We run a group of family restaurants. We need a waiter robot in human form, with a head and two arms, to carry dishes from the kitchen to the tables. We will run the robots and pay for their repairs ourselves.

1. Volume is 100 a year. The price aim is 4,500 euros each.
2. It carries 10 kg, including our 445 x 296 mm tray, which stands on a 360 x 200 x 30 mm warming dish. Spilt soup must stay on the robot.
3. Seated guests serve themselves, so the edge around the tray must be 650 to 850 mm above the floor.
4. It follows the magnetic tape and reads the 125 kHz table cards already in our floors. It takes the table number from our 433 MHz counter keypad.
5. It is at most 850 mm wide, 1,150 mm long and 1,350 mm high, and turns round inside a 2.0 m circle.
6. Two people must be able to lift it: 65 kg at most, empty.
7. It travels at 0.6 m/s or more on level, dry tile. Fully loaded, it starts from rest against a 2 mm lip.
8. It works five hours on a charge and charges from our 24 V chargers (29.4 V, 5 A).
9. With a full load, it must not tip when a guest presses down with 150 N on the front edge around the tray.
10. It halts for people in its way. A stop button within reach from behind must cut the drive even if the controller has failed, and stop the robot within 500 mm.
11. It speaks at the table, and one touch by a guest sends it back.
12. It stands in warm kitchen air of up to 90% humidity and is wiped down daily.
13. Our own staff change batteries and circuit boards with hand tools, with the robot upright and without dismantling its body.

The designer's answer:

**What a full tray does to the balance**

The tray must hang in front of the body, where guests can reach it, so the load sits far outside the wheels. The mass budget gives 53 kg empty and 63 kg loaded, or 618 N. The loaded centre of mass is estimated 46 mm in front of the head's axis and 455 mm up. Both figures need weighing.

Three cases size the robot:

- **Lip:** the front wheels meet a 2 mm edge from rest.
- **Lean:** 150 N on the front edge, with 10 kg aboard.
- **Stop:** braking must not throw the robot forward.

| Choice | Taken | Alternative | Why it loses |
|---|---|---|---|
| Wheels | Two driven behind, two castors ahead | Driven in the middle, castors at both ends | It turns in about 1.4 m instead of 1.7 m, but a rear castor takes weight off the tyres on uneven tile |
| Battery | Two 12 V 22 Ah lead, 13 kg | Lithium, about 4 kg | Grip falls to about 94 N; the lip needs 127 N |
| Arms | Fixed | Driven shoulders | Each would hold 28 N m all day, for a motion nobody needs |
| Large shells | Rotation-moulded | Injection-moulded | The tool for a torso 0.7 m high is spread over only 100 a year |

**Grip at the back**

The driven wheels stand at y = 165. The castors swivel at y = -213 and trail 30 mm, so they touch at y = -183. Loaded, the tyres carry 618 x 137 / 348 = 243 N, and the castors 375 N.

- A 75 mm castor on a 2 mm lip needs 0.34 of its load: 127 N.
- Dry tile at a friction of 0.6 gives 146 N.
- The motors give 2 x 4.8 / 0.0625 = 154 N at peak.

The heavy batteries stand at y = 155, almost over the driven axle. They are the cheaper kind and serve as the counterweight, so the price aim and the grip agree.

In normal running, 0.5 m/s² and 2% rolling drag take 44 N, or 1.4 N m a wheel. The gear motors are rated at 2.7 N m. Their 110 rpm on a 125 mm wheel gives 0.72 m/s without load.

**Both tyres stay down**

On a rigid chassis, a hollow under one tyre could unload it. Each drive therefore slides on two 12 mm posts under two springs. A pair gives 30 N/mm, so a 2 mm hollow takes 60 N from a loaded tyre's 120 N. Travel is 4.5 mm up and 4 mm down, between rubber stops.

The wheel overhangs two 6201 bearings 22 mm apart. An empty robot puts 160 N on each tyre, and the outer bearing carries 160 x 51.2 / 22 = 372 N. The gearbox carries only torque, through a jaw coupling. Housing and carrier centre on a spigot to keep the shafts in line.

**Arms as brackets**

In the lean case each arm carries half of tray load and pan, 59 N. A press on a front corner puts nearly all of the 150 N on one arm. At its shoulder that makes 59 x 0.483 + 150 x 0.658 = 127 N m. The path is:

- A 600 x 350 x 70 mm stainless catering pan holds the tray and catches soup. Two M6 screws a side fix it.
- A 24 mm bar runs into each hand. At the face of its block it sees 74 N m, or 55 MPa.
- A 9.53 mm aluminium plate forms the arm. Its plastic cover carries nothing.
- A turned boss passes through the torso's side to a welded steel frame on the top deck. Dowels set the angle, so both hands meet the pan level.

**Shells that swell**

PA6 grows by about 0.7% in air of 50% humidity: 1.8 mm a side at the waist. In lasting 90% air it is roughly 1.5%, or nearly 4 mm. The top deck has 9 mm holes for the M5 waist screws, which leaves 2 mm all round. The collar plate has slots. The shoulder hole is 108 mm for a 98 mm boss and sits 2 mm low, because the torso grows upward. Soft foam fills the gap. The front hatch has button-head screws in 6.2 mm holes: at its corners the skirt grows by 1 mm, and countersunk heads would leave it no room to slide. All this gives room for the 0.7% only, so the need for 90% humidity is missed. Four fixings lack room even for the 0.7%: rear hatch and battery door leave their screws 0.75 mm where the torso grows by 1.1 mm at the corners, the visor leaves 0.2 mm for 1 mm, and the neck 0.25 mm for 0.6 mm. Before release, the shoulder holes and all screw holes and slots for fixings to the PA6 shells, those of hatches, battery door, visor and neck included, must be widened to the growth measured on moulded samples in 90% air, with washers and foam to suit. The model does not have this yet.

**Pieces and processes**

| Pieces | Material | Process and what it asks |
|---|---|---|
| Skirt, torso, head | PA6, 4 mm | Rotation-moulded closed, then routed open; rounded edges |
| Hatches, battery door, arm covers | ABS | Vacuum-formed; draft and open backs |
| Visor | Acrylic, 2 mm | Vacuum-formed |
| Hands, wrist caps; neck ring | ABS; PETG | Printed; no tool for small, awkward shapes |
| Decks, arm plates | Aluminium 6061-T6 | Laser-cut, holes finished in a jig |
| Board rack, trays, brackets, guards | Aluminium 5052-H32 | Laser-cut, bent where needed |
| Carriers, motor housings | Aluminium 6061-T6 | Milled; seats bored true to each other |
| Shoulder bosses, pillars | Aluminium 6061-T6 | Turned |
| Axles; guide posts | Steel C45; stainless 303 | Turned; bearing journals ground |
| Shoulder rings, side feet | Acetal | Turned |
| Upper frame | Mild steel S235 | Sawn tube and laser-cut plate, welded |

Gear motors, wheels, castors, batteries, sensors, switches and the pan are bought.

**Power, signals and the stop**

The batteries in series give 528 Wh. Even a steady 70 W uses 350 Wh in five hours. A 15 A fuse sits on the plus terminal.

The stop button has two contacts, each in series with the coil of one of two motor relays, so no software is involved. When it drops out, the first relay puts 12 ohm across the motor rail. That brakes at an estimated 1.5 m/s² at most and fades with the speed, so the distance is at least 0.72² / 1.5 = 0.35 m. Tipping would take 9.81 x 137 / 455 = 3 m/s².

An ultrasonic ranger looks out of the torso, and two infrared rangers hang under the pan's front corners. A touch pad lies under the crown, and the speaker sits in the rear hatch.

Motor and floor-sensor leads rise through grommets and are tied to the rear uprights. Rear-hatch leads hang in loops, so the hatch comes away before it is unplugged. Each arm has its own connector.

**Building it and getting back in**

1. Build the drives and set them on their posts on the floor plate. Add the springs, castor deck and top deck.
2. Bolt on the frame and rack, and lay the leads.
3. Lower the skirt and torso, and screw both on from below.
4. Put boards and batteries in through the two rear openings.
5. Fit the arms and pan, tighten the wrists with the pan level, then add covers, head and hatches.

Service uses the same openings, 220 x 210 mm each, behind six screws. A battery is unstrapped, lifted over the sill and drawn straight out. For the drives, the robot is laid down and the floor plate unscrewed from below.

**Check against the brief**

| Need | Verdict |
|---|---|
| 4,500 euros | Not costed yet: parts and work at 100 a year must be added up before release; lead batteries, fixed arms, low-cost shell tools and the catering pan serve it |
| 10 kg, tray and dish | Tray and dish fit, with about 4 mm free at each long side of the tray; under load and lean the bars' 55 MPa stays below the yield of about 240 MPa, but the frame's welds must still be worked out |
| Spilt soup | Around dish and tray the pan holds over 3 litres below its sealed screws; splashing to be tested |
| Edge 650 to 850 mm | Met: 756 mm |
| Tape, cards, keypad | Receivers fitted; to be tested |
| 850 x 1,150 x 1,350 mm | Met: about 749 x 1,007 x 1,203 mm |
| 2.0 m circle | Met: 1.70 m |
| 65 kg | 53 kg estimated; to be weighed |
| 0.6 m/s | 0.72 m/s without load; loaded speed to be tested |
| 2 mm lip | To be tested: 146 N against 127 N by calculation with the load in the middle of the tray; 70 mm further forward uses up the margin, so larger castor wheels or more weight over the driven axle must be worked out before release |
| Five hours, 24 V charger | Met by calculation with new batteries: 350 Wh of about 450 at the five-hour rate. Worn to 80% they hold about 360, so the real draw must be measured. The socket's 48 V and 7 A cover the charger |
| 150 N lean | To be tested: by calculation it tips at 618 x 137 / 452 = 187 N, or about 175 N at a corner, but the centre of mass is an estimate, and a load 70 mm further forward takes off up to 15 N |
| Halting for people; 500 mm stop | Sensors fitted; at least 0.35 m estimated; both to be tested. The button is in reach from behind, on the rear hatch 710 mm up |
| Speech, one touch | Fitted; to be tested |
| Humidity, wiping | Not met yet: the room for growth is too small at 90% humidity, and the bare steel axles and springs need rust protection; sealing to be tested |
| Service upright | Met for batteries, the boards on the rack and the eye board, which comes out behind the visor; not shown for the sonar's glued board and the floor sensors, whose access must be worked out |

I accept these trade-offs:

- A wet floor may defeat the lip; the brief asks for dry tile. There too grip has little to spare, and that point stays open.
- There is no holding brake, so the robot belongs on level floors.
- The wheel bearings are ordered with lip seals, as 6201-2RS, since nothing else seals them against mop water.

I do not accept that a sideways push of roughly 110 N at the arms may tip it, as it would on wheels and castors alone. Besides the anti-tip legs at nose and tail, the castor deck therefore carries one on each side, close to the skirt, between castors and drive wheels and clear of the castors' swing. They stand 250 mm out at y = -66, with their feet 8.5 mm clear of the floor. These feet are hard acetal, since rubber ones would sink and let the robot lean further. The edge over which it tips then lies about 240 mm out instead of 151 mm, and the lean until a foot lands takes back 40 mm. By calculation the top of the arms, 834 mm up, holds 618 x (240 - 40) / 834 = 148 N with a full tray, and about 140 N empty. Before release, this push must be tested.

design.py (build123d, millimetres) builds the pieces and their assembly, and ends with product, the parts list, where each made piece names the folder of its shop programs. Its other words: bodies: what moves as one, the first standing still; joins: how the copies of a body hold; joints: a tree, each at 0 in the pose drawn; stops: copies that meet at the end of a range; rolls: how it runs on the floor; springs: their two ends; cables: drawn only; order: each copy with the way it comes from, and how far; show: about six seconds of the product at work; along: threaded on before the wire is fixed; carries: the load of its use; yearly: how many are made in a year; spec: the ratings, loads, sizes and flows of such a product; drives: what moves each axis; tools: tool points with their payload; tolerances: datums, sizes and fits that matter, by piece. Part 1 of 3:

FILE: design.py
"""Tray-carrying waiter robot: follows a magnetic floor tape on two sprung drive wheels behind and two castors in front."""
import functools
import math

from build123d import *


# The robot faces -y; +x is its left. The origin lies on the floor under the head.
SIDES = (1, -1)
BASE = (Align.CENTER, Align.CENTER, Align.MIN)
HANG = (Align.CENTER, Align.CENTER, Align.MAX)
CLEAR = {3: 3.4, 4: 4.5, 5: 5.5, 6: 6.6, 8: 9}  # clearance holes
PITCH = {3: 0.5, 4: 0.7, 5: 0.8, 6: 1, 8: 1.25}
TAP_DRILL = {3: 2.5, 4: 3.3, 5: 4.2, 6: 5, 8: 6.8}
SINK = 2.24  # head of an ISO 10642 screw, in diameters
INSERT_D, SMALL_INSERT_D, INSERT_L, INSERT_SUNK = 5, 4, 4, 0.2  # heat-set inserts M4 x 4 and M3 x 4
CLINCH_HOLE = 5.4  # for self-clinching nuts M4
PAINT_T = 0.15  # room for the paint under hatches and screw heads
PILOT, LARGE_PILOT = 2.3, 3.3  # for 2.9 and 4.2 tapping screws
RIVET_NUT_HOLE, RIVET_NUT_HEAD, RIVET_NUT_L = 7, 1, 14.5  # blind rivet nuts M5

# Skirt: its radius every 15 degrees from the front round to the back, at each height
SHELL_WALL = 4
HEM_Z, WAIST_Z = 22, 240
SKIRT_ROWS = {
    HEM_Z: (311, 311, 307, 299, 293, 293, 304, 334, 368, 387, 382, 371, 365),
    60: (319, 319, 315, 307, 300, 299, 310, 342, 377, 396, 390, 378, 372),
    120: (310, 309, 304, 294, 284, 280, 289, 333, 373, 388, 380, 367, 361),
    170: (288, 287, 283, 274, 265, 260, 265, 311, 356, 369, 362, 351, 346),
    210: (261, 261, 259, 255, 251, 248, 250, 282, 322, 337, 337, 333, 330),
    WAIST_Z: (238, 239, 240, 241, 241, 241, 245, 256, 277, 297, 311, 316, 316),
}
HEM_LIP = 10  # turned in under the hem, clear of the castors' swing
WAIST_FLANGE = 42
HATCH_W, HATCH_H, HATCH_R, HATCH_Z, HATCH_T = 376, 134, 56, 133, 3
HATCH_GAP, HATCH_LEDGE, RECESS_SLOPE = 0.6, 22, 40  # the recess has a sloping edge
HATCH_HOLE = 6.2  # lets the skirt grow by 1 under the front hatch's M4 screws
HATCH_SCREWS = [(x, HATCH_Z + s * rise) for s in SIDES for x, rise in ((-140, 55), (0, 57), (140, 55))]

# Torso: rows of (height at y = 0, lean, half width, front, back, fullness)
COLLAR_LEAN = 12
TORSO_Z = WAIST_Z + RIVET_NUT_HEAD  # it stands on the heads of its rivet nuts, which leaves a dark seam round the waist
TORSO_ROWS = (
    (TORSO_Z, 0, 242, -236, 314, 2.3),
    (390, 2, 245, -240, 323, 2.3),
    (540, 4, 246, -242, 327, 2.3),
    (690, 7, 242, -241, 319, 2.3),
    (842, 10, 231, -236, 298, 2.25),
)
NECK_ROW = (898, COLLAR_LEAN, 185, -173, 221, 2)
COLLAR_ROW = (925, COLLAR_LEAN, 198, -186, 236, 2)
MOULD_R, NECK_GROOVE_R = 8, 4  # waist and collar edges are rounded for the mould
DOME_CROWN = 0.45  # share of the shoulder dome's run that curves
COLLAR_FLANGE = 46
COLLAR_T, COLLAR_SCREW_IN = 3.04, 29
# PA6 grows by about 0.7% in air of 50% humidity: 1.8 a side at the waist, 1.3 at the collar and 3.7 upward at the shoulders. These three have room for this, but not yet for the 1.5% of lasting 90% air.
WAIST_HOLE, WAIST_WASHER_T, COLLAR_SLOT = 9, 2, 7
SHOULDER_HOLE, SHOULDER_HOLE_DROP = 108, 2  # 3 free over the boss and 7 under it, filled with foam
FILLER_X, FILLER_T, FILLER_LEAN, FILLER_SQUEEZE = 226, 8, 4, 1
SONAR_Y, SONAR_Z, SONAR_PITCH, SONAR_D, SONAR_HOLE = -237, 333, 30, 16, 16.27  # hole: 41/64 inch
PANEL_Z, DOOR_Z, PANEL_W, PANEL_H, PANEL_R, PANEL_T = 630, 376, 260, 250, 24, 3  # rear hatch and battery door
PANEL_LEDGE, PANEL_SCREW_IN, PANEL_BED, VISOR_BED = 20, 10, 0.25, 0.1  # bed: formed pieces stand off the shell by their scatter
PANEL_SCREWS = [(s * (PANEL_W / 2 - PANEL_SCREW_IN), k * (PANEL_H / 2 - PANEL_R - 6)) for s in SIDES for k in (-1, 0, 1)]
WAIST_SCREWS = [(0, -211), *((s * x, y) for s in SIDES for x, y in ((150, -157), (217, 39), (150, 235))), (0, 289)]  # driven from below

STOP_AT, START_AT, SWITCH_AT, SOCKET_AT, SPEAKER_AT = (0, 80), (-60, 25), (60, 25), (60, -60), (-55, -55)  # on the rear hatch
STOP_D, START_D, SWITCH_D, SOCKET_D, PANEL_HOLE_PLAY, NUT_SEAT = 22, 19, 20, 16, 0.5, 0.5
START_DEEP, SWITCH_DEEP, SOCKET_DEEP, PANEL_NUT_H, TAG_L = 30, 26, 16, 3, 7
SPEAKER_W, SPEAKER_PITCH, SPEAKER_FLANGE, SPEAKER_DEEP, SPEAKER_SEAT, VENT_D, VENT_PITCH = 50, 42, 2, 24, 1.6, 5, 10
SPEAKER_SCREWS = [(i * SPEAKER_PITCH / 2, k * SPEAKER_PITCH / 2) for i in SIDES for k in SIDES]
VENTS = [(0, 0), *(tuple(place.position)[:2] for place in PolarLocations(VENT_PITCH, 6).local_locations)]
DOOR_VENTS = [(k * 50, 80) for k in (-1, 0, 1)]  # high up, for the batteries' gas

# Head; visor and eyes are measured from its centre
HEAD_Z, HEAD_R, HEAD_HALF_H, JAW_R = 1054, 162, 149, 14
NECK_D, NECK_WAIST_D, NECK_BORE, NECK_H, NECK_PCD = 198, 188, 140, 10, 164
VISOR_Y, VISOR_Z, VISOR_LEAN, VISOR_T = -67, 13, 31, 2  # a quarter wedge of the head, its edge through both tips
VISOR_SCREW_X = 139
WINDOW = ((0, 94), (45, 88), (85, 72), (112, 50), (127, 16), (112, -8), (85, -21), (45, -31), (0, -34))
EYE_X, EYE_PANEL_Y, EYE_STANDOFF = 48, -48, 12
EYE_BOARD_W, EYE_BOARD_H, EYE_BOARD_R, BOARD_T = 182, 64, 10, 1.6
EYE_BOARD_HOLES = [(-85, 0), (0, 0), (85, 0)]
EYE_PLUGS = [(s * 50, -4) for s in SIDES]
EYE_PANEL_SCREWS = [(s * 22, 0) for s in SIDES]
BRACKET_W, BRACKET_T, BRACKET_FRONT, BRACKET_FOOT, BRACKET_OVER = 70, 3.04, -50, 40, 22
BRACKET_SCREWS = [(s * 22, BRACKET_FRONT + 28) for s in SIDES]
COLLAR_CABLE = (0, 25)
MATRIX_W, MATRIX_T, MATRIX_PITCH, MATRIX_DOT, MATRIX_HOLLOW = 60.2, 9.2, 7.62, 5, 1.6

# Arms; x from the arm's inner face, y and z from the shoulder axis
SHOULDER_Y, SHOULDER_Z, ARM_X = 25, 773, 290
BOSS_D, BOSS_STEP_D, BOSS_BORE, BOSS_FLOOR, TRIM_T, RING_T = 98, 90, 64, 10, 5.2, 4.76
BOSS_PCD, BOSS_FOOT_PCD, BOSS_PILOT_D, BOSS_PILOT_L, BOSS_CABLE_D = 77, 48, 22, 4, 14
DOWEL_D, DOWEL_L, DOWEL_SUNK, DOWEL_PLAY = 6, 16, 10, 0.03
SEAM_IN, SEAM_W, SEAM_DEEP = 25, 0.9, 0.5  # the seam round the boss, from the arm's inner face
ARM_W, WRIST_W, ARM_WALL, ARM_EDGE_R, ARM_DRAFT, ARM_PLATE_T = 82, 68, 2.6, 5, 3, 9.53
ARM_END = -279
ARM_OUTLINE = ((ARM_END, -3), (-153, 8), (-3, 61), (40, 56), (59, 7), (42, -47), (-25, -77), (-120, -88), (ARM_END, -75))
COVER_SCREWS = ((0, 0.1), (0, 0.9), (1, 0.55), (3, 0.5), (6, 0.4), (7, 0.9))  # side of the outline, and share of its length
WRIST_X, WRIST_Z, WRIST_D, WRIST_L, CAP_L = 34, -39, 46, 52, 28
CAP_GAP, CAP_SPIGOT_L, CAP_SCREW_Y, CAP_SCREW_Z, CAP_SQUARE_L, CAP_COLLAR_D, CAP_COLLAR_L = 0.2, 13, 7, 18, 8, 66, 6
CAP_WAY_W, CAP_WAY_H, CAP_WAY_X = 5.6, 9, (-19, -27.5)  # passes a 3-way JST PH plug, 7.8 x 4.5, from the spigot to the collar's face
BLOCK_Y, BLOCK_L, BLOCK_W, BLOCK_H = -223, 60, 42, 50
BLOCK_SCREWS = [(y, z) for y in (-21, 21) for z in (-18.5, 18.5)]
BAR_D, BAR_L, BAR_LOCKS, SPACER_D, SPACER_L = 24, 314, (-12, 12), 15, 40
# Hand: rows of (y, inner side, outer side, underside, widest level, top, fullness) from the end of the wrist
HAND_ROWS = (
    (0, -24, 24, -24, 0, 24, 2),
    (-28, -36, 25, -27, 8, 33, 2.1),
    (-56, -50, 28, -30, 20, 44, 2.2),
    (-84, -60, 31, -32, 29, 55, 2.2),
    (-112, -66, 33, -33, 33, 61, 2.2),
    (-138, -68, 30, -31, 34, 63, 2.2),
    (-158, -68, 16, -25, 34, 62, 2.3),
    (-174, -67, -22, -10, 34, 60, 2.4),
)
HAND_TOP, HAND_INNER, HAND_PLAY = 35, -38, 1.5  # play: round the pan's rim and wall
THUMB_AT, THUMB_W, THUMB_L, THUMB_SCOOP_W, THUMB_SCOOP_L, THUMB_DEEP = (-16, -112), 26, 46, 52, 68, 2

# Pan
PAN_Y, PAN_Z, PAN_W, PAN_L, PAN_DEEP, PAN_T = -458, 754, 600, 350, 70, 0.8
PAN_BOWL_W, PAN_BOWL_L, PAN_BOWL_R, PAN_CORNER_R, PAN_LIP, PAN_STRAIGHT, PAN_TAPER, PAN_FLOOR_R = 548, 306, 40, 12, 4, 28, 5, 18
PAN_SCREWS_Y = (-405, -470)
EDGING_T, EDGING_LAP = 2, 5
RANGER_AT, RANGER_SOCKET, PAN_SEAL_T = (280, -161), (0, 11.5, -12.5), 1
RISER_H, TRAY_X, TRAY_T = 30, 15, 2.5
BOWLS_AT, CUP_AT, RICE_AT, BOWL_D, BOWL_H, CUP_D, CUP_H = ((-26, -388), (10, -533)), (112, -378), (160, -515), 146, 55, 124, 90

# With the floor plate unscrewed from below, both drives come down with it and lift off their posts.
# Chassis: three plates on pillars
PLATE_T, FLOOR_TOP, CASTOR_H, DECK_TOP = 6.35, 28.5, 100, WAIST_Z - SHELL_WALL
FLOOR_OUTLINE = ((200, -142), (236, -106), (236, 226), (200, 262))
CASTOR_DECK_OUTLINE = ((20, -292), (122, -260), (262, -71), (262, -40), (236, -14), (236, 226), (200, 262), (20, 326))  # widest at the side legs
PILLAR_D, PILLAR_TAP, STUD_L = 16, 20, 36
PILLARS = [(s * x, y) for s in SIDES for x, y in ((160, -122), (190, 85), (115, 245))]
# The weight lies between castors and drive wheels, and inside the triangle of both drive wheels and either castor: on any floor both tyres carry load.
CASTORS = [(s * 80, -213) for s in SIDES]
CASTOR_D, CASTOR_W, CASTOR_TRAIL, CASTOR_T, CASTOR_HUB, CASTOR_HOLES = 75, 25, 30, 2.5, 32, (51.5, 61.5)
PACKER_W, PACKER_L, PACKER_T, CASTOR_BOLT_L = 70, 80, 10, 30
LEGS = [(0, -278), (0, 312), *((s * 250, -66) for s in SIDES)]  # anti-tip legs at nose, tail and sides; their feet run 8.5 clear of the floor
SIDE_FOOT_GRIP = 11  # between a side leg and the head of its foot's screw
DRIVER_WAY = 20  # under each waist screw
DECK_CABLES = [(s * 97, 8) for s in SIDES]
GROMMET_HOLE, GROMMET_BORE = 20, 15
# Each battery stands in a tray behind the door. With its strap open it is taken by its sides, lifted over the sill and drawn straight out
BATTERY_Y, BATTERY_W, BATTERY_L, BATTERY_H, BATTERY_GAP, BATTERY_PLAY, BATTERY_LIFT, MAT_T = 155, 181, 77, 167, 30, 2, 36, 3  # 12 V 22 Ah case; play: at each end
POLE_X, POLE_Y, POLE_D, POLE_H, POLE_SCREW_H = 75, -26, 14, 8, 2.75
FUSE_TAB_T, FUSE_L, FUSE_H = 1.5, 40, 26
CRADLE_W, CRADLE_T, CRADLE_LIP, CRADLE_HOLES = 76, 1.9, 20, [(0, s * 55) for s in SIDES]
STRAP_W, STRAP_T, STRAP_SLOT = 25, 1.5, 7
# The boards stand on an upright rack, square to the rear hatch's opening; on it x is the robot's and y runs down
RACK_H, RACK_T, RACK_SCREW_Y = 204, 3.04, 85
MAIN_AT, MAIN_W, MAIN_L, DRIVER_AT, DRIVER_W, DRIVER_L, BOARD_HOLE_IN, BOARD_STANDOFF = (0, -35), 160, 130, (40, 69), 72, 60, 4, 12
MAIN_PLUGS = {"supply": (-16, 54), "switch": (-25.5, 41.5), "left power": (36, 56), "right power": (22, 56), "left driver": (58, 57), "right driver": (-58, 57),
              "voice": (73, 36), "tape": (73, 7), "sonar": (73, -14), "charge": (-73, 38), "stop": (-73, 19), "card": (-73, 0), "radio": (-73, -18), "start": (-73, -36),
              "right ranger": (-44, -58), "head": (-20, -58), "left ranger": (44, -58)}
DRIVER_PLUGS, PLUG_H, CORE, POWER_PITCH = {"power": (-18, -23), "signal": (13, -24), "motor": (0, 23)}, 7, 1.25, 3.96  # core: half the pitch of the signal plugs
# Boxed modules: place and turn, and width, length and height without their two ears
TAPE_SENSOR, CARD_READER = (Location((0, -123)), (140, 24, 18)), (Location((0, -60)), (70, 60, 18))
RADIO, VOICE = (Location((-93, 66), 270), (40, 28, 14)), (Location((93, 66), 90), (40, 28, 14))
EAR, EAR_T, READER_SLIT = 12, 2, 6
SPEAKER_SOCKET_X, SPEAKER_SOCKET_W = 11, 7.4  # 2-way JST XH on the voice module

# Drive: z runs outward along the axle from the carrier's outer face, y is up
WHEEL_Y, WHEEL_D, WHEEL_W, WHEEL_GAP, CARRIER_X = 165, 125, 40, 4, 236
CARRIER_L, CARRIER_H, CARRIER_T, CARRIER_LIP_D, END_PLAY = 108, 46, 36, 27, 0.2
CARRIER_SCREWS = [(x, y) for x in (-25, 25) for y in (-15, 15)]
AXLE_D, AXLE_HEAD_D, AXLE_IN, AXLE_FLAT_L, HUB_END = 12, 16, -52, 12, 38
BEARING_D, BEARING_SEAT_D, JOURNAL_D, BEARING_W, BEARING_SPACER = 32, 32.01, 12.01, 10, 12  # 6201-2RS, with lip seals, on a k6 journal; the outer rings slide in an H7 seat, between lip and hair guard
KEY_W, KEY_L, KEY_Z, KEY_SUNK = 4, 16, 12, 2.5  # DIN 6885 A
GUARD_T, HOUSING_W, HOUSING_L, HOUSING_FLOOR, HOUSING_TAP, SET_SCREW_WAY = 1.9, 68, 45, 5, 14, 8
SPIGOT_D, SPIGOT_L, SPIGOT_PLAY = 40, 3, 0.04  # the housing centres on the carrier's spigot, and the gearbox in the housing: the shafts lie within 0.1
COUPLING_D, COUPLING_L, COUPLING_Z, COUPLING_SCREW_Z = 30, 30, -55, 9.5
MOTOR_D, GEARBOX_L, MOTOR_L, ENCODER_L, MOTOR_SHAFT_D, MOTOR_SHAFT_L, MOTOR_BOSS_D, MOTOR_PCD, FLAT = 42, 50, 67, 14, 8, 22, 25, 32, 1
VOLTS, MOTOR_TORQUE, MOTOR_RPM, MOTOR_AMPS, PEAK_AMPS = 24, 2.7, 110, 2.8, 5  # rpm without load; the controller limits the current by the drivers' sense outputs
POST_D, POST_PITCH, BUSH_D, BUSH_L, BUSH_FLANGE = 12, 84, 14, 12, 1
SPRING_D, SPRING_WIRE, SPRING_COILS, SPRING_FREE = 18, 2.2, 4, 28.5  # 15 N/mm and 76 N each: they carry the back of the robot, which rises 1.5 with a full pan
BUFFER_D, BUFFER_H, BUFFER_STUD, RUBBER_WASHER_T = 20, 20, 18, 6

# Welded upper frame
TUBE, TUBE_WALL, BEAM, BEAM_WALL, BEAM_HALF = 20, 1.5, 30, 2, 195
FRAME_X, FRAME_L, FOOT_W, FOOT_L, FOOT_T, FOOT_HOLE_IN, SHOULDER_PLATE_T = 135, 170, 40, 260, 4.76, 14, 6.35
BEAM_CABLE_D, BEAM_GROMMET_BORE = 16, 12
TIE_W, TIE_T, LOW_TIE_Z, HIGH_TIE_Z = 3.6, 1.2, 390, 440


def holes(places, d):
    """Round holes in the sketch in hand."""
    with Locations(*places):
        Circle(d / 2, mode=Mode.SUBTRACT)


def tapped_hole(m, depth):
    """A blind thread at the places in hand, drilled three pitches deeper."""
    Cylinder(m / 2, depth, align=HANG, mode=Mode.SUBTRACT)
    Cylinder(TAP_DRILL[m] / 2, depth + 3 * PITCH[m], align=HANG, mode=Mode.SUBTRACT)


def turned(*profile):
    """A solid of revolution about z, from its (radius, z) corners."""
    with BuildPart() as part:
        with BuildSketch(Plane.XZ):
            Polygon(*profile, align=None)
        revolve(axis=Axis.Z)
    return part.part


def make_ring(outer, bore, length):
    return turned((bore / 2, 0), (outer / 2, 0), (outer / 2, length), (bore / 2, length))


def bent_strip(line, thickness, width):
    """Sheet bent along its mid-line (y, z), with an inner radius of 1.25 thicknesses."""
    with BuildPart() as strip:
        with BuildSketch(Plane.YZ):
            with BuildLine():
                FilletPolyline(*line, radius=1.75 * thickness)
            trace(line_width=thickness)
        extrude(amount=width / 2, both=True)
    return strip.part


def both_sides(half):
    return [*half, *((-x, y) for x, y in half[::-1])]


def between(knots, values, t):
    """The smooth curve through values at knots, read at t."""
    k = max(i for i in range(len(knots) - 1) if i == 0 or knots[i] <= t)
    rates = [(b - a) / (v - u) for a, b, u, v in zip(values, values[1:], knots, knots[1:])]
    inner = [(a * (w - v) + b * (v - u)) / (w - u) for a, b, u, v, w in zip(rates, rates[1:], knots, knots[1:], knots[2:])]
    slopes = [2 * rates[0] - inner[0], *inner, 2 * rates[-1] - inner[-1]]
    step = knots[k + 1] - knots[k]
    s = (t - knots[k]) / step
    return (1 - s) ** 2 * ((1 + 2 * s) * values[k] + s * step * slopes[k]) + s * s * ((3 - 2 * s) * values[k + 1] + (s - 1) * step * slopes[k + 1])


def loop(points):
    return Wire([Edge.make_spline(points, periodic=True, parameters=list(range(len(points) + 1)))])


def set_in(ring, t, inset):
    """The section ring(t), drawn in within its own plane so that the skin through it lies inset deeper."""
    points, above, out = ring(t), ring(t + 1e-3), []
    up = (points[6] - points[0]).cross(points[12] - points[0]).normalized()
    for k, p in enumerate(points):
        along = points[(k + 1) % len(points)] - points[k - 1]
        outward = along.cross(up).normalized()
        out.append(p - outward * (inset / abs(along.cross(above[k] - p).normalized().dot(outward))))
    return out


def skirt_ring(z):
    """24 points round the skirt at height z, starting at the back."""
    radii = [between(list(SKIRT_ROWS), column, z) for column in zip(*SKIRT_ROWS.values())]
    return [Vector(radii[abs(k)] * math.sin(k * math.pi / 12), -radii[abs(k)] * math.cos(k * math.pi / 12), z) for k in range(-12, 12)]


def oval(row, inset=0):
    """24 points round one row of the torso, starting at the back."""
    z, lean, half, front, back, full = row
    points = []
    for k in range(-12, 12):
        u, v = math.sin(k * math.pi / 12), -math.cos(k * math.pi / 12)
        r = (abs(u) ** full + abs(v) ** full) ** (-1 / full)
        y = (front + back) / 2 + ((back - front) / 2 - inset) * r * v
        points.append(Vector((half - inset) * r * u, y, z + y * math.tan(math.radians(lean))))
    return points


def barrel_ring(z):
    return oval([between([row[0] for row in TORSO_ROWS], column, z) for column in zip(*TORSO_ROWS)])


def dome_ring(t):
    bent = (1 - DOME_CROWN) * t + DOME_CROWN * t * t
    return oval([a + (b - a) * (t if k < 2 else bent) for k, (a, b) in enumerate(zip(TORSO_ROWS[-1], NECK_ROW))])


def collar_ring(t):
    return oval([a + (b - a) * t for a, b in zip(NECK_ROW, COLLAR_ROW)])


def steps(start, end, count):
    return [start + (end - start) * k / count for k in range(count + 1)]


@functools.cache
def skirt_body(inset=0, ends=0):
    """The solid skirt, inset deeper at its sides and shorter by ends at hem and waist."""
    return Solid.make_loft([loop(set_in(skirt_ring, z, inset)) for z in steps(HEM_Z + ends, WAIST_Z - ends, 12)])


def rounding(before, corner, after, radius, inset):
    """Five rings that round the edge along the ring corner, whose two faces run on to the rings before and after."""
    arcs = []
    for k, p in enumerate(corner):
        along = (corner[(k + 1) % len(corner)] - corner[k - 1]).normalized()
        a, b = (along.cross(ring[k] - p).cross(along).normalized() for ring in (before, after))
        half = math.radians(a.get_angle(b)) / 2
        centre = p + (a + b).normalized() * (radius / math.sin(half))
        first, last = (p + way * (radius / math.tan(half)) - centre for way in (a, b))
        arcs.append([centre + (first * math.sin((1 - s) * (math.pi - 2 * half)) + last * math.sin(s * (math.pi - 2 * half))).normalized() * (radius - inset) for s in steps(0, 1, 4)])
    return [list(ring) for ring in zip(*arcs)]


def waist_rings(inset):
    return rounding(oval(TORSO_ROWS[0], 10), barrel_ring(TORSO_Z), barrel_ring(TORSO_Z + 10), MOULD_R, inset)


def barrel_rings(inset):
    return [waist_rings(inset)[-1], *(set_in(barrel_ring, z, inset) for z in steps(TORSO_Z, TORSO_ROWS[-1][0] - inset / 3, 6)[1:])]


@functools.cache
def barrel_body(inset):
    """The barrel alone, with its seam at the front."""
    return Solid.make_loft([loop(ring[12:] + ring[:12]) for ring in barrel_rings(inset)])


@functools.cache
def torso_body(inset=0):
    """Barrel, shoulder dome and flared collar as one solid, inset all round."""
    waist, barrel = waist_rings(inset), barrel_rings(inset)
    neck = rounding(dome_ring(0.95), collar_ring(0), collar_ring(1), NECK_GROOVE_R, -inset)
    rim = rounding(collar_ring(0), collar_ring(1), oval(COLLAR_ROW, 10), MOULD_R, inset)
    dome = [barrel[-1], *(set_in(dome_ring, t, inset) for t in (0.25, 0.5, 0.75)), neck[0]]
    sides = [Shell.make_loft([loop(ring) for ring in rings]) for rings in (waist, barrel, dome, neck, [neck[-1], rim[0]], rim)]
    return Solid(Shell([Face(loop(waist[0])), *(face for side in sides for face in side.faces()), Face(loop(rim[-1]))])).fix()


def front_plane(y, z=0):
    """Looks to the front from y: the sketch's x is the robot's, its y is up."""
    return Plane((0, y, z), x_dir=(1, 0, 0), z_dir=(0, -1, 0))


def hatch_prism(grow):
    with BuildPart() as prism:
        with BuildSketch(front_plane(0, HATCH_Z)):
            RectangleRounded(HATCH_W + 2 * grow, HATCH_H + 2 * grow, HATCH_R + grow)
        extrude(amount=400)
    return prism.part


def panel_prism(grow, z):
    with BuildPart() as prism:
        with BuildSketch(front_plane(0, z)):
            RectangleRounded(PANEL_W + 2 * grow, PANEL_H + 2 * grow, max(PANEL_R + grow, 10))
        extrude(amount=-400)
    return prism.part


def seat_on(body, start, way):
    """The place where a line from start meets the body's skin, its z pointing out of the skin."""
    point, normal = min(body.find_intersection_points(Axis(start, way)), key=lambda hit: (hit[0] - Vector(start)).length)
    return Plane(point, x_dir=Vector(0, 0, 1).cross(normal), z_dir=normal).location


@functools.cache
def hatch_seats():
    return [seat_on(skirt_body(), (x, -500, z), (0, 1, 0)) for x, z in HATCH_SCREWS]


COLLAR_Y = (COLLAR_ROW[3] + COLLAR_ROW[4]) / 2
COLLAR = Location((0, COLLAR_Y, COLLAR_ROW[0] + COLLAR_Y * math.tan(math.radians(COLLAR_LEAN))), (COLLAR_LEAN, 0, 0))
COLLAR_A, COLLAR_B = COLLAR_ROW[2], (COLLAR_ROW[4] - COLLAR_Y) / math.cos(math.radians(COLLAR_LEAN))
COLLAR_SCREWS = [((COLLAR_A - COLLAR_SCREW_IN) * math.cos(k * math.pi / 4), (COLLAR_B - COLLAR_SCREW_IN) * math.sin(k * math.pi / 4)) for k in range(8)]


@functools.cache
def panel_seat(at, z=PANEL_Z):
    """The place on the outside of the rear hatch, or of the door at height z, at a point seen from behind."""
    return seat_on(barrel_body(-PANEL_BED - PANEL_T), (-at[0], 500, z + at[1]), (0, -1, 0))


def panel_seats(z):
    return [panel_seat(at, z) for at in PANEL_SCREWS]


def waist_opening():
    return Face(loop(oval(TORSO_ROWS[0], WAIST_FLANGE)))


def collar_opening():
    return COLLAR * Face(Wire([Edge.make_ellipse(COLLAR_A - COLLAR_FLANGE, COLLAR_B - COLLAR_FLANGE)]))


def hem_opening():
    return Face(loop(set_in(skirt_ring, HEM_Z, HEM_LIP)))


def hatch_recess(inset=0):
    """What the hatch's recess takes from the skirt's outside, or from the room inset deeper, with its sloping edge."""
    outline = hatch_prism(HATCH_GAP).faces().sort_by(Axis.Y)[0].outer_wire()
    seats = [Plane(seat_on(skirt_body(HATCH_T, 1), outline.position_at(k / 60), (0, 1, 0))) for k in range(60)]
    foot, crest, slope = [], [], math.radians(RECESS_SLOPE)
    for k, seat in enumerate(seats):
        away = (seats[(k + 1) % 60].origin - seats[k - 1].origin).cross(seat.z_dir).normalized()
        away *= math.copysign(1, away.X * seat.origin.X + away.Z * (seat.origin.Z - HATCH_Z))
        edge = seat.origin + (away * math.tan(slope / 2) - seat.z_dir) * inset
        rise = away / math.tan(slope) + seat.z_dir
        foot.append(edge + rise * (HATCH_T + 1))
        crest.append(edge - rise)
    rings = [[Vector(p.X, -400, p.Z) for p in foot], foot, crest, [Vector(p.X, -100, p.Z) for p in crest]]
    return Solid.make_loft([loop(ring) for ring in rings], ruled=True) - skirt_body(HATCH_T + inset, 1)


@functools.cache
def skirt_outside():
    """The skirt as it leaves the mould: closed, with the hatch's recess."""
    return skirt_body() - hatch_recess()


def make_skirt():
    with BuildPart() as skirt:
        add(skirt_outside())
        add(skirt_body(SHELL_WALL, SHELL_WALL) - hatch_recess(SHELL_WALL), mode=Mode.SUBTRACT)
        extrude(waist_opening(), amount=2 * SHELL_WALL, both=True, mode=Mode.SUBTRACT)
        extrude(hem_opening(), amount=2 * SHELL_WALL, both=True, mode=Mode.SUBTRACT)
        add(hatch_prism(-HATCH_LEDGE), mode=Mode.SUBTRACT)
        with Locations(*hatch_seats()):
            Cylinder(INSERT_D / 2, 24, mode=Mode.SUBTRACT)
        with Locations(*[(x, y, WAIST_Z) for x, y in WAIST_SCREWS]):
            Cylinder(CLEAR[6] / 2, 3 * SHELL_WALL, mode=Mode.SUBTRACT)
    return skirt.part


def make_front_hatch():
    with BuildPart() as hatch:
        add(skirt_body())
        add(hatch_prism(0), mode=Mode.INTERSECT)
        add(skirt_body(HATCH_T, 1), mode=Mode.SUBTRACT)
        with Locations(*hatch_seats()):
            Cylinder(HATCH_HOLE / 2, 10, mode=Mode.SUBTRACT)
    return hatch.part


def make_torso():
    with BuildPart() as torso:
        add(torso_body())
        add(torso_body(SHELL_WALL), mode=Mode.SUBTRACT)
        extrude(waist_opening(), amount=2 * SHELL_WALL, both=True, mode=Mode.SUBTRACT)
        extrude(collar_opening(), amount=2 * SHELL_WALL, dir=(0, 0, 1), both=True, mode=Mode.SUBTRACT)
        with BuildSketch(Plane(COLLAR)):
            with Locations(*COLLAR_SCREWS):
                Circle(INSERT_D / 2)
        extrude(amount=2 * SHELL_WALL, both=True, mode=Mode.SUBTRACT)
        add([panel_prism(-PANEL_LEDGE, z) for z in (PANEL_Z, DOOR_Z)], mode=Mode.SUBTRACT)
        with Locations(*panel_seats(PANEL_Z), *panel_seats(DOOR_Z)):
            Cylinder(INSERT_D / 2, 24, mode=Mode.SUBTRACT)
        with Locations(Location((0, SHOULDER_Y, SHOULDER_Z - SHOULDER_HOLE_DROP), (0, 90, 0))):
            Cylinder(SHOULDER_HOLE / 2, 2 * ARM_X, mode=Mode.SUBTRACT)
        with BuildSketch(front_plane(0, SONAR_Z)):
            with GridLocations(0, SONAR_PITCH, 1, 2):
                Circle(SONAR_HOLE / 2)
        extrude(amount=300, mode=Mode.SUBTRACT)
        with Locations(*[(x, y, TORSO_Z) for x, y in WAIST_SCREWS]):
            Cylinder(RIVET_NUT_HOLE / 2, 3 * SHELL_WALL, mode=Mode.SUBTRACT)
    return torso.part


def make_shoulder_filler():
    with BuildPart() as filler:
        with BuildSketch():
            with Locations((0, -SHOULDER_HOLE_DROP)):
                Circle(SHOULDER_HOLE / 2 + FILLER_SQUEEZE / 2)
            Circle(BOSS_D / 2 - FILLER_SQUEEZE / 2, mode=Mode.SUBTRACT)
        extrude(amount=FILLER_T)
    return filler.part


@functools.cache
def head_body(inset=0):
    """The head's ball, about its centre; its seam lies at the back."""
    with BuildPart() as ball:
        with BuildSketch(Plane.YZ):
            Ellipse(HEAD_R - inset, HEAD_HALF_H - inset)
            split(bisect_by=Plane.YZ)
        revolve(axis=Axis.Z)
    return ball.part


VISOR = Location((0, VISOR_Y, VISOR_Z), (VISOR_LEAN, 0, 0))
HEAD = Location((0, 0, HEAD_Z))
NECK_TOP = HEAD.inverse() * COLLAR * Location((0, 0, COLLAR_T + NECK_H))
NECK_SCREWS = [tuple(place.position)[:2] for place in PolarLocations(NECK_PCD / 2, 4, 45).local_locations]


def below_neck(rise=0):
    return NECK_TOP * Solid.make_box(2 * HEAD_R, 2 * HEAD_R, 100, Plane((-HEAD_R, -HEAD_R, rise - 100)))


def neck_opening():
    return NECK_TOP * Face(Wire([Edge.make_circle(NECK_BORE / 2)]))


def window_outline(inset=0):
    """The opening behind the visor, seen from the front."""
    points = [(x * (1 - inset / WINDOW[4][0]), VISOR_Z + (z - VISOR_Z) * (1 - inset / 50)) for x, z in WINDOW]
    return Face(Wire([Edge.make_spline([*points, *((-x, z) for x, z in points[-2:0:-1])][::-1], periodic=True)]))


@functools.cache
def visor_seats():
    return [seat_on(head_body(-VISOR_BED - VISOR_T), (s * VISOR_SCREW_X, -300, VISOR_Z + 2), (0, 1, 0)) for s in SIDES]


@functools.cache
def head_shape(inset=0):
    """The ball, blended into its flat for the neck."""
    with BuildPart() as ball:
        add(head_body(inset))
        add(below_neck(inset), mode=Mode.SUBTRACT)
        fillet(ball.faces().filter_by(GeomType.PLANE).edges(), JAW_R - inset)
    return ball.part


def make_head():
    with BuildPart() as head:
        add(head_shape())
        add(head_shape(SHELL_WALL), mode=Mode.SUBTRACT)
        extrude(front_plane(0) * window_outline(), amount=HEAD_R, dir=(0, -1, 0), mode=Mode.SUBTRACT)
        extrude(neck_opening(), amount=2 * SHELL_WALL, dir=(0, 0, 1), both=True, mode=Mode.SUBTRACT)
        with BuildSketch(Plane(NECK_TOP)):
            with Locations(*NECK_SCREWS):
                Circle(INSERT_D / 2)
        extrude(amount=SHELL_WALL + 1, mode=Mode.SUBTRACT)
        with Locations(*visor_seats()):
            Cylinder(SMALL_INSERT_D / 2, 24, mode=Mode.SUBTRACT)
    return head.part


def make_visor():  # lies on the head, with no rebate
    with BuildPart() as visor:
        Box(3 * HEAD_R, HEAD_R, HEAD_R, align=(Align.CENTER, Align.MAX, Align.MIN))
        add(VISOR.inverse() * head_body(-VISOR_BED - VISOR_T), mode=Mode.INTERSECT)
        add(VISOR.inverse() * head_body(-VISOR_BED), mode=Mode.SUBTRACT)
        with Locations(*[VISOR.inverse() * seat for seat in visor_seats()]):
            Cylinder(CLEAR[3] / 2, 10, mode=Mode.SUBTRACT)
    return visor.part


def make_neck_ring():
    with BuildPart() as ring:
        with BuildSketch(Plane.XZ):
            with BuildLine():
                Polyline((NECK_WAIST_D / 2, NECK_H), (NECK_BORE / 2, NECK_H), (NECK_BORE / 2, 0), (NECK_D / 2, 0), (NECK_D / 2, 1))
                TangentArc((NECK_WAIST_D / 2, NECK_H), (NECK_D / 2, 1), tangent=(0, -1))
            make_face()
        revolve(axis=Axis.Z)
        with Locations(*NECK_SCREWS):
            Hole(CLEAR[4] / 2)
    return ring.part


def make_collar_plate():
    with BuildPart() as plate:
        with BuildSketch():
            Ellipse(COLLAR_A - 2, COLLAR_B - 2)
            holes(NECK_SCREWS, CLEAR[4])
            with Locations(*[Location((x, y), math.degrees(math.atan2(y, x))) for x, y in COLLAR_SCREWS]):
                SlotOverall(COLLAR_SLOT, CLEAR[4], mode=Mode.SUBTRACT)
            holes(BRACKET_SCREWS, CLINCH_HOLE)
            holes([COLLAR_CABLE], GROMMET_HOLE)
        extrude(amount=COLLAR_T)
    return plate.part


def bracket_line():
    """The eye bracket's mid-line (y, z) over the collar plate: foot, riser and upright face."""
    lean, front = math.radians(COLLAR_LEAN), BRACKET_FRONT + BRACKET_T / 2
    knee = (COLLAR_Y + front * math.cos(lean) - EYE_PANEL_Y - BRACKET_T / 2) / math.sin(lean)
    face = HEAD_Z + VISOR_Z + BRACKET_OVER - (COLLAR * Location((0, front, knee))).position.Z
    level = COLLAR_T + BRACKET_T / 2
    return [(BRACKET_FRONT + BRACKET_FOOT, level), (front, level), (front, knee), (front + face * math.sin(lean), knee + face * math.cos(lean))]


EYE_PANEL = front_plane(EYE_PANEL_Y, HEAD_Z + VISOR_Z).location
EYE_FACE = EYE_PANEL * Location((0, 0, COLLAR_T + EYE_STANDOFF + BOARD_T))


def make_eye_bracket():
    with BuildPart() as bracket:
        add(bent_strip(bracket_line(), BRACKET_T, BRACKET_W))
        with Locations(*[(x, y, COLLAR_T) for x, y in BRACKET_SCREWS]):
            Cylinder(CLEAR[4] / 2, 3 * BRACKET_T, mode=Mode.SUBTRACT)
        with BuildSketch(Plane(COLLAR.inverse() * EYE_PANEL)):
            with Locations(*EYE_PANEL_SCREWS):
                Circle(CLINCH_HOLE / 2)
            Circle(CLEAR[5] / 2)  # clears the middle standoff's stud
        extrude(amount=2 * BRACKET_T, both=True, mode=Mode.SUBTRACT)
    return bracket.part


def make_eye_panel():
    with BuildPart() as panel:
        with BuildSketch():
            add(Location((0, -VISOR_Z)) * window_outline(2))
            holes(EYE_BOARD_HOLES, 3)
            holes(EYE_PANEL_SCREWS, CLEAR[4])
            with Locations(*[(x + math.copysign(4, x), y) for x, y in EYE_PLUGS]):
                RectangleRounded(36, 18, 4, mode=Mode.SUBTRACT)
        extrude(amount=COLLAR_T)
    return panel.part


def panel_holes(z, vents):
    """Place and diameter of a panel's screw holes and vents."""
    return [*((seat, CLEAR[5]) for seat in panel_seats(z)), *((panel_seat(middle, z) * Location(at), VENT_D) for middle in vents for at in VENTS)]


def rear_hatch_holes():
    controls = ((STOP_AT, STOP_D), (START_AT, START_D), (SWITCH_AT, SWITCH_D), (SOCKET_AT, SOCKET_D))
    return [*panel_holes(PANEL_Z, [SPEAKER_AT]), *((panel_seat(at), d + PANEL_HOLE_PLAY) for at, d in controls), *((panel_seat(SPEAKER_AT) * Location(at), CLEAR[3]) for at in SPEAKER_SCREWS)]


def back_panel(z, bores):
    with BuildPart() as panel:
        add(panel_prism(0, z))
        add(barrel_body(-PANEL_BED - PANEL_T), mode=Mode.INTERSECT)
        add(barrel_body(-PANEL_BED), mode=Mode.SUBTRACT)
        add([seat * Solid.make_cylinder(d / 2, 12, Plane.XY.offset(-8)) for seat, d in bores], mode=Mode.SUBTRACT)
    return panel.part


def make_rear_hatch():
    return back_panel(PANEL_Z, rear_hatch_holes())


def make_battery_door():
    return back_panel(DOOR_Z, panel_holes(DOOR_Z, DOOR_VENTS))


# ---- arms ----

def arm_body(inset, run_out=0):
    """The left arm's outer form, drafted for forming; it runs on past the wrist, and by run_out past the inner face."""
    with BuildPart() as arm:
        with BuildSketch(Plane.YZ.offset(-run_out)):
            add(arm_outline(inset - run_out * math.tan(math.radians(ARM_DRAFT)), 20))
        extrude(amount=ARM_W + 10 + run_out, taper=ARM_DRAFT)
        split(bisect_by=arm_flank().offset(-inset), keep=Keep.BOTTOM)
        fillet([e for e in arm.edges() if e.center().X > 1], ARM_EDGE_R - inset)
    return arm.part


def arm_flank():
    """The left arm's outer face, from the wrist end."""
    return Plane((WRIST_W, ARM_END, WRIST_Z), x_dir=(ARM_W - WRIST_W, -ARM_END, 0), z_dir=(-ARM_END, WRIST_W - ARM_W, 0))


def arm_outline(inset, longer):
    first, last = Vector(ARM_OUTLINE[0]), Vector(ARM_OUTLINE[-1])
    ends = [end + (end - Vector(near)).normalized() * longer for end, near in ((first, ARM_OUTLINE[1]), (last, ARM_OUTLINE[-2]))]
    outline = Wire.make_polygon([ends[1], *ARM_OUTLINE[-2:0:-1], ends[0]])
    return Face(outline.offset_2d(-inset, Kind.INTERSECTION) if inset else outline)


def cover_seats():
    """Where the screws sit on the left arm's cover, over the middle of the plate's edge."""
    seats, draft = [], math.radians(ARM_DRAFT)
    for k, share in COVER_SCREWS:
        a, b = (Vector(0, *p) for p in ARM_OUTLINE[k:k + 2])
        out = Vector(1, 0, 0).cross(b - a).normalized()
        seats.append(Plane(a + (b - a) * share + Vector(ARM_PLATE_T / 2, 0, 0) - out * (ARM_PLATE_T / 2 * math.tan(draft)), x_dir=(1, 0, 0), z_dir=out).location)
    return seats


def cap_seats():
    return [arm_flank().location * Location((CAP_SCREW_Y, s * CAP_SCREW_Z, 0)) for s in SIDES]


@functools.cache
def make_left_arm_cover():
    with BuildPart() as cover:
        add(arm_body(0))
        add(arm_body(ARM_WALL), mode=Mode.SUBTRACT)
        split(bisect_by=front_plane(ARM_END), keep=Keep.BOTTOM)
        with Locations(*[seat * Location((0, 0, 1)) for seat in cover_seats()]):
            CounterSinkHole(CLEAR[3] / 2, SINK * 1.5 + 1.2, 6, 90)
        with Locations(*cap_seats()):
            Cylinder(CLEAR[3] / 2, 3 * ARM_WALL, mode=Mode.SUBTRACT)
    return cover.part


def make_right_arm_cover():
    return mirror(make_left_arm_cover(), Plane.YZ)


PLATE_INSET = ARM_WALL + ARM_PLATE_T * math.tan(math.radians(ARM_DRAFT)) + 0.1
PLATE_SUNK = PLATE_INSET - ARM_PLATE_T / 2 * math.tan(math.radians(ARM_DRAFT))
ARM_PLATE = Plane.YZ.location
BOSS_SCREWS = [tuple(place.position)[:2] for place in PolarLocations(BOSS_PCD / 2, 4, 45).local_locations]
BOSS_FOOT_SCREWS = [tuple(place.position)[:2] for place in PolarLocations(BOSS_FOOT_PCD / 2, 4).local_locations]
DOWELS = [(0, s * BOSS_PCD / 2) for s in SIDES]  # both clock the arm on the boss; the upper one and the pilot clock the boss on the frame
BOSS_L = ARM_X - BEAM_HALF


def arm_plate_outline():
    with BuildSketch() as outline:
        add(arm_outline(PLATE_INSET, 20))
        fillet([v for v in outline.vertices() if v.X > ARM_END], ARM_EDGE_R)
        split(bisect_by=Plane.YZ.offset(ARM_END + 0.3))
        holes([(0, 0)], 40)  # cable way
        holes(BOSS_SCREWS, CLEAR[6])
    return outline.sketch


def make_arm_plate():
    with BuildPart() as plate:
        with BuildSketch():
            add(arm_plate_outline())
            holes(DOWELS, DOWEL_D + DOWEL_PLAY)
            holes([(BLOCK_Y + y, WRIST_Z + z) for y, z in BLOCK_SCREWS], 5)
        extrude(amount=ARM_PLATE_T)
        with Locations(*[ARM_PLATE.inverse() * seat * Location((0, 0, -PLATE_SUNK)) for seat in cover_seats()]):
            tapped_hole(3, 9)
    return plate.part


def make_shoulder_boss():
    """z runs outward from the beam's end plate."""
    outer, step, bore, pilot, cable = (d / 2 for d in (BOSS_D, BOSS_STEP_D, BOSS_BORE, BOSS_PILOT_D, BOSS_CABLE_D))
    with BuildPart() as boss:
        add(turned((cable, -BOSS_PILOT_L), (pilot - 0.5, -BOSS_PILOT_L), (pilot, 0.5 - BOSS_PILOT_L), (pilot, 0), (outer - 1, 0), (outer, 1), (outer, BOSS_L - TRIM_T), (step, BOSS_L - TRIM_T),
                   (step, BOSS_L - 0.5), (step - 0.5, BOSS_L), (bore, BOSS_L), (bore, BOSS_FLOOR), (cable, BOSS_FLOOR)))
        with Locations(*[(x, y, BOSS_FLOOR) for x, y in BOSS_FOOT_SCREWS]):
            Cylinder(CLEAR[6] / 2, BOSS_FLOOR, align=HANG, mode=Mode.SUBTRACT)
        with Locations(*[(x, y, BOSS_L) for x, y in BOSS_SCREWS]):
            tapped_hole(6, 14)
        with Locations(*[(x, y, BOSS_L) for x, y in DOWELS], Location((*DOWELS[0], 0), (180, 0, 0))):
            Cylinder(DOWEL_D / 2, DOWEL_SUNK + 1.5, align=HANG, mode=Mode.SUBTRACT)
            Cylinder(DOWEL_D / 2 - 0.1, DOWEL_SUNK + 2, align=HANG, mode=Mode.SUBTRACT)
        with Locations((0, 0, BOSS_L - SEAM_IN)):
            add(make_ring(BOSS_D, BOSS_D - 2 * SEAM_DEEP, SEAM_W), mode=Mode.SUBTRACT)
    return boss.part


def make_shoulder_ring():
    return make_ring(BOSS_D + 1, BOSS_STEP_D + 0.4, RING_T)


BLOCK_OUTER = ARM_PLATE_T + BLOCK_W - WRIST_X


def make_wrist_block():
    """About the wrist's axis, which is y."""
    with BuildPart() as block:
        with Locations((BLOCK_OUTER - BLOCK_W / 2, 0, 0)):
            Box(BLOCK_W, BLOCK_L, BLOCK_H)
        with Locations(Location((0, -BLOCK_L / 2, 0), (90, 0, 0))):
            CounterSinkHole(BAR_D / 2 + 0.015, BAR_D / 2 + 0.6, BLOCK_L, 90)
        with BuildSketch(Plane.YZ.offset(BLOCK_OUTER)):
            with Locations(*BLOCK_SCREWS):
                Circle(CLEAR[5] / 2)
        extrude(amount=-BLOCK_W, mode=Mode.SUBTRACT)
        with BuildSketch(Plane.YZ):
            with Locations(*[(y, 0) for y in BAR_LOCKS]):
                Circle(CLEAR[6] / 2)
        extrude(amount=BLOCK_OUTER, mode=Mode.SUBTRACT)
    return block.part


BAR_SEAT = PAN_BOWL_W / 2 + SPACER_L - ARM_X - WRIST_X
BAR_PAN_HOLES = [y - SHOULDER_Y - BLOCK_Y for y in PAN_SCREWS_Y]


def make_wrist_bar():
    """Along y, from the middle of the wrist block."""
    with BuildPart() as bar:
        with BuildSketch(front_plane(BLOCK_L / 2)):
            Circle(BAR_D / 2)
        extrude(amount=BAR_L)
        with Locations(*[Location((0, y, 0), (0, 90, 0)) for y in (*BAR_LOCKS, *BAR_PAN_HOLES)]):
            Cylinder(6 / 2, BAR_D, mode=Mode.SUBTRACT)
        with Locations(*[Location((BAR_SEAT, y, 0), (0, -90, 0)) for y in BAR_PAN_HOLES]):
            Cylinder(SPACER_D / 2 + 0.5, BAR_D, align=BASE, mode=Mode.SUBTRACT)
    return bar.part


def make_wrist_cap():
    """About the wrist's axis, from the end of the arm's cover."""
    height = ARM_OUTLINE[0][1] - ARM_OUTLINE[-1][1]
    with BuildPart() as cap:
        with BuildSketch(front_plane(-CAP_SQUARE_L)):
            RectangleRounded(WRIST_W, height - 2, 6)
        extrude(amount=CAP_GAP - CAP_SQUARE_L)
        with BuildSketch(front_plane(-CAP_SQUARE_L)):
            RectangleRounded(WRIST_W, height - 2, 6)
        with BuildSketch(front_plane(CAP_COLLAR_L - CAP_L)):
            Circle(CAP_COLLAR_D / 2)
        loft()
        with BuildSketch(front_plane(CAP_COLLAR_L - CAP_L)):
            Circle(CAP_COLLAR_D / 2)
        extrude(amount=CAP_COLLAR_L)
        with BuildSketch(front_plane(-CAP_GAP)):  # spigot
            inner, outer = ARM_PLATE_T + 0.6 - WRIST_X, WRIST_W - ARM_WALL - 0.2 - WRIST_X
            with Locations(((inner + outer) / 2, 0)):
                RectangleRounded(outer - inner, height - 14, 4)
        extrude(amount=-CAP_SPIGOT_L - CAP_GAP)
        with BuildSketch(front_plane(CAP_SPIGOT_L)):
            Circle(BAR_D / 2 + 0.3)
        extrude(amount=CAP_L + CAP_SPIGOT_L, mode=Mode.SUBTRACT)
        for x, y in zip(CAP_WAY_X, (CAP_SPIGOT_L, -CAP_L)):
            with BuildSketch(front_plane(y)), Locations((x, 0)):
                RectangleRounded(CAP_WAY_W, CAP_WAY_H, 1)
        loft(mode=Mode.SUBTRACT)
        with BuildSketch(front_plane(-CAP_GAP)), Locations((inner, 0)):  # the way lies open along the spigot
            Rectangle(CAP_WAY_W + 2, CAP_WAY_H)
        extrude(amount=-CAP_SPIGOT_L - CAP_GAP, mode=Mode.SUBTRACT)
        with Locations(*[Location((-WRIST_X, -ARM_END, -WRIST_Z)) * seat for seat in cap_seats()]):
            Cylinder(PILOT / 2, 13, align=HANG, mode=Mode.SUBTRACT)
    return cap.part


def make_wrist_sleeve():
    return turned((BAR_D / 2 + 0.25, 0), (WRIST_D / 2 - 0.5, 0), (WRIST_D / 2, 0.5), (WRIST_D / 2, WRIST_L - 0.4), (BAR_D / 2 + 0.25, WRIST_L - 0.4))


HAND_Y = SHOULDER_Y + ARM_END - CAP_L - WRIST_L
HAND = Location((ARM_X + WRIST_X, HAND_Y, SHOULDER_Z + WRIST_Z))


def hand_section(y, inner, outer, under, widest, top, full):
    points = []
    for k in range(24):
        u, v = -math.cos(k * math.pi / 12), math.sin(k * math.pi / 12)
        r = (abs(u) ** full + abs(v) ** full) ** (-1 / full)
        points.append(Vector((inner + outer) / 2 + (outer - inner) / 2 * r * u, y, widest + (top - widest if v > 0 else widest - under) * r * v))
    return loop(points)


@functools.cache
def make_left_hand():
    wall, rim = PAN_BOWL_W / 2 + HAND_PLAY - HAND.position.X, PAN_Z - HAND.position.Z
    with BuildPart() as hand:
        add(Solid.make_loft([hand_section(*row) for row in HAND_ROWS]))
        with BuildSketch(front_plane(1)):  # flat top, flat palm and the slot for the pan's rim
            slot = PAN_W / 2 + HAND_PLAY - HAND.position.X
            Polygon((wall, -50), (60, -50), (60, HAND_TOP), (HAND_INNER, HAND_TOP), (HAND_INNER, rim + HAND_PLAY), (slot, rim + HAND_PLAY), (slot, rim - 10), (wall, rim - 10), align=None)
        extrude(amount=200, mode=Mode.INTERSECT)
        with BuildSketch(Plane.XY.offset(HAND_TOP)):
            with Locations(THUMB_AT):
                Ellipse(THUMB_SCOOP_W / 2, THUMB_SCOOP_L / 2)
                Ellipse(THUMB_W / 2, THUMB_L / 2, mode=Mode.SUBTRACT)
        extrude(amount=-THUMB_DEEP, mode=Mode.SUBTRACT)
        depth = HAND_Y - (SHOULDER_Y + BLOCK_Y + BLOCK_L / 2 - BAR_L) + 1
        add(Rotation(90, 0, 0) * turned((0, 0), (BAR_D / 2 + 0.9, 0), (BAR_D / 2 + 0.25, 0.7), (BAR_D / 2 + 0.25, depth), (BAR_D / 2 - 4, depth + 3), (0, depth + 3)), mode=Mode.SUBTRACT)
        with BuildSketch(Plane.YZ):  # the pan spacers' holes are pointed, for printing
            with Locations(*[(y - HAND_Y, 0) for y in PAN_SCREWS_Y]):
                Circle(SPACER_D / 2 + 0.3)
                Rectangle(SPACER_D / 2 + 0.3, SPACER_D / 2 + 0.3, rotation=135, align=(Align.MIN, Align.MIN))
        extrude(amount=-80, mode=Mode.SUBTRACT)
    return hand.part


def make_right_hand():
    return mirror(make_left_hand(), Plane.YZ)

# ---- pan and what it carries ----

def pan_bowl(inset):
    with BuildPart() as bowl:
        for z, taper in ((0, 0), (-PAN_STRAIGHT, 0), (inset - PAN_DEEP, PAN_TAPER)):
            with BuildSketch(Plane.XY.offset(z)):
                RectangleRounded(PAN_BOWL_W - 2 * (inset + taper), PAN_BOWL_L - 2 * (inset + taper), PAN_BOWL_R - inset - taper)
        loft(ruled=True)
        fillet(bowl.edges().group_by(Axis.Z)[0], PAN_FLOOR_R - inset)
    return bowl.part


def make_pan():
    with BuildPart() as pan:
        with BuildSketch():
            RectangleRounded(PAN_W, PAN_L, PAN_CORNER_R)
        extrude(amount=-PAN_LIP)
        with BuildSketch(Plane.XY.offset(-PAN_T)):
            RectangleRounded(PAN_W - 2 * PAN_T, PAN_L - 2 * PAN_T, PAN_CORNER_R - PAN_T)
        extrude(amount=-PAN_LIP, mode=Mode.SUBTRACT)
        add(pan_bowl(0))
        add(pan_bowl(PAN_T), mode=Mode.SUBTRACT)
        with Locations(*[Location((0, y - PAN_Y, HAND.position.Z - PAN_Z), (0, 90, 0)) for y in PAN_SCREWS_Y]):
            Cylinder(CLEAR[6] / 2, PAN_W, mode=Mode.SUBTRACT)
        with Locations(*[(s * RANGER_AT[0], RANGER_AT[1]) for s in SIDES]):
            Hole(CLEAR[3] / 2)
    return pan.part


def make_pan_edging():
    with BuildPart() as edging:
        with BuildSketch(Plane.XY.offset(EDGING_T)):
            RectangleRounded(PAN_W + 2 * EDGING_T, PAN_L + 2 * EDGING_T, PAN_CORNER_R + EDGING_T)
            RectangleRounded(PAN_W - 2 * EDGING_LAP, PAN_L - 2 * EDGING_LAP, PAN_CORNER_R - EDGING_LAP, mode=Mode.SUBTRACT)
        extrude(amount=-PAN_LIP - 2 * EDGING_T)
        fillet(edging.faces().sort_by(Axis.Z)[-1].outer_wire().edges(), EDGING_T)
        with BuildSketch():
            RectangleRounded(PAN_W, PAN_L, PAN_CORNER_R)
        extrude(amount=-PAN_LIP, mode=Mode.SUBTRACT)
        split(bisect_by=front_plane(HAND_Y + HAND_ROWS[-1][0] - 1 - PAN_Y))
    return edging.part


def make_ranger():
    """Infrared ranger that hangs by its stem under the pan's rim and looks forward."""
    with BuildPart() as ranger:
        Cylinder(4, 6, align=HANG)
        with Locations((0, -4, -6)):
            Box(36, 21, 13, align=HANG)
        fillet(ranger.edges().filter_by(Axis.Y), 2)
        with BuildSketch(front_plane(-14.5, -12.5)):
            with GridLocations(16, 0, 2, 1):
                Circle(4)
        extrude(amount=-1.5, mode=Mode.SUBTRACT)
        with Locations(RANGER_SOCKET):
            Box(8, 5, 5, align=(Align.CENTER, Align.MAX, Align.CENTER))  # 3-way JST PH
        Cylinder(3 / 2, 8, align=HANG, mode=Mode.SUBTRACT)
    return ranger.part


def make_dish(width, length, height, corner, flare, rim, wall):
    """A flat-bottomed dish with sloping sides and a level rim."""
    with BuildPart() as dish:
        with BuildSketch(Plane.XY.offset(height)):
            RectangleRounded(width, length, corner)
        extrude(amount=-wall)
        for inset, mode in ((0, Mode.ADD), (wall, Mode.SUBTRACT)):
            for z, back in ((inset, rim + flare + inset), (height, rim + inset)):
                with BuildSketch(Plane.XY.offset(z)):
                    RectangleRounded(width - 2 * back, length - 2 * back, corner - back)
            loft(mode=mode)
    return dish.part


def make_bowl(d, height, foot):
    with BuildPart() as bowl:
        with BuildSketch(Plane.XZ):
            with BuildLine():
                Polyline((foot / 2, 4), (foot / 2, 0), (0, 0), (0, 6), (foot / 2 - 4, 8))
                Bezier((foot / 2 - 4, 8), (d / 2 - 8, 10), (d / 2 - 7, height))
                Polyline((d / 2 - 7, height), (d / 2, height), (d / 2, height - 4), (d / 2 - 3, height - 6))
                Bezier((d / 2 - 3, height - 6), (d / 2 - 3, 6), (foot / 2, 4))
            make_face()
        revolve(axis=Axis.Z)
    return bowl.part


def make_lid(d, rise, knob, knob_h):
    with BuildPart() as lid:
        with BuildSketch(Plane.XZ):
            with BuildLine():
                Polyline((0, rise - 4), (0, rise + knob_h - 3), (knob / 2 - 4, rise + knob_h - 3), (knob / 2 - 3, rise + knob_h), (knob / 2, rise + knob_h), (knob / 2 - 1, rise - 1))
                Bezier((knob / 2 - 1, rise - 1), (0.38 * d, rise - 4), (d / 2, 3))
                Polyline((d / 2, 3), (d / 2, 0), (d / 2 - 7, 0))
                Bezier((d / 2 - 7, 0), (0.3 * d, rise - 4), (0, rise - 4))
            make_face()
        revolve(axis=Axis.Z)
    return lid.part


# ---- chassis ----

CASTOR_DECK_Z = CASTOR_H + PACKER_T
CASTOR_TOP, FRAME_BASE = CASTOR_DECK_Z + PLATE_T, DECK_TOP + FOOT_T
LOWER_PILLAR_L, UPPER_PILLAR_L = CASTOR_DECK_Z - FLOOR_TOP, DECK_TOP - PLATE_T - CASTOR_TOP
BUMP_STOPS = [(s * (CARRIER_X - CARRIER_T / 2), WHEEL_Y) for s in SIDES]
POSTS = [(x, y + k * POST_PITCH / 2) for x, y in BUMP_STOPS for k in SIDES]
PACKER_HOLES = [(i * CASTOR_HOLES[0] / 2, k * CASTOR_HOLES[1] / 2) for i in SIDES for k in SIDES]
CASTOR_BOLTS = [(x + u, y + v) for x, y in CASTORS for u, v in PACKER_HOLES]
FOOT_HOLES = [(0, k * (FOOT_L / 2 - FOOT_HOLE_IN)) for k in (-1, 0, 1)]
FOOT_SCREWS = [(s * FRAME_X, SHOULDER_Y + y) for s in SIDES for _, y in FOOT_HOLES]
CRADLES = [(s * (BATTERY_L + BATTERY_GAP) / 2, BATTERY_Y) for s in SIDES]
CRADLE_SCREWS = [(x + u, y + v) for x, y in CRADLES for u, v in CRADLE_HOLES]
BATTERY_Z = DECK_TOP + CRADLE_T + MAT_T
DRIVERS = [(s * DRIVER_AT[0], DRIVER_AT[1]) for s in SIDES]


def corner_holes(width, length):
    return [(i * (width / 2 - BOARD_HOLE_IN), k * (length / 2 - BOARD_HOLE_IN)) for i in SIDES for k in SIDES]


def ear_holes(*modules):
    return [tuple((at * Location((s * (size[0] + EAR) / 2, 0))).position)[:2] for at, size in modules for s in SIDES]


MAIN_HOLES, DRIVER_HOLES = corner_holes(MAIN_W, MAIN_L) + [(0, s * (MAIN_L / 2 - BOARD_HOLE_IN)) for s in SIDES], corner_holes(DRIVER_W, DRIVER_L)
BOARD_POSTS = [(x + u, y + v) for (x, y), mounts in ((MAIN_AT, MAIN_HOLES), *((at, DRIVER_HOLES) for at in DRIVERS)) for u, v in mounts]
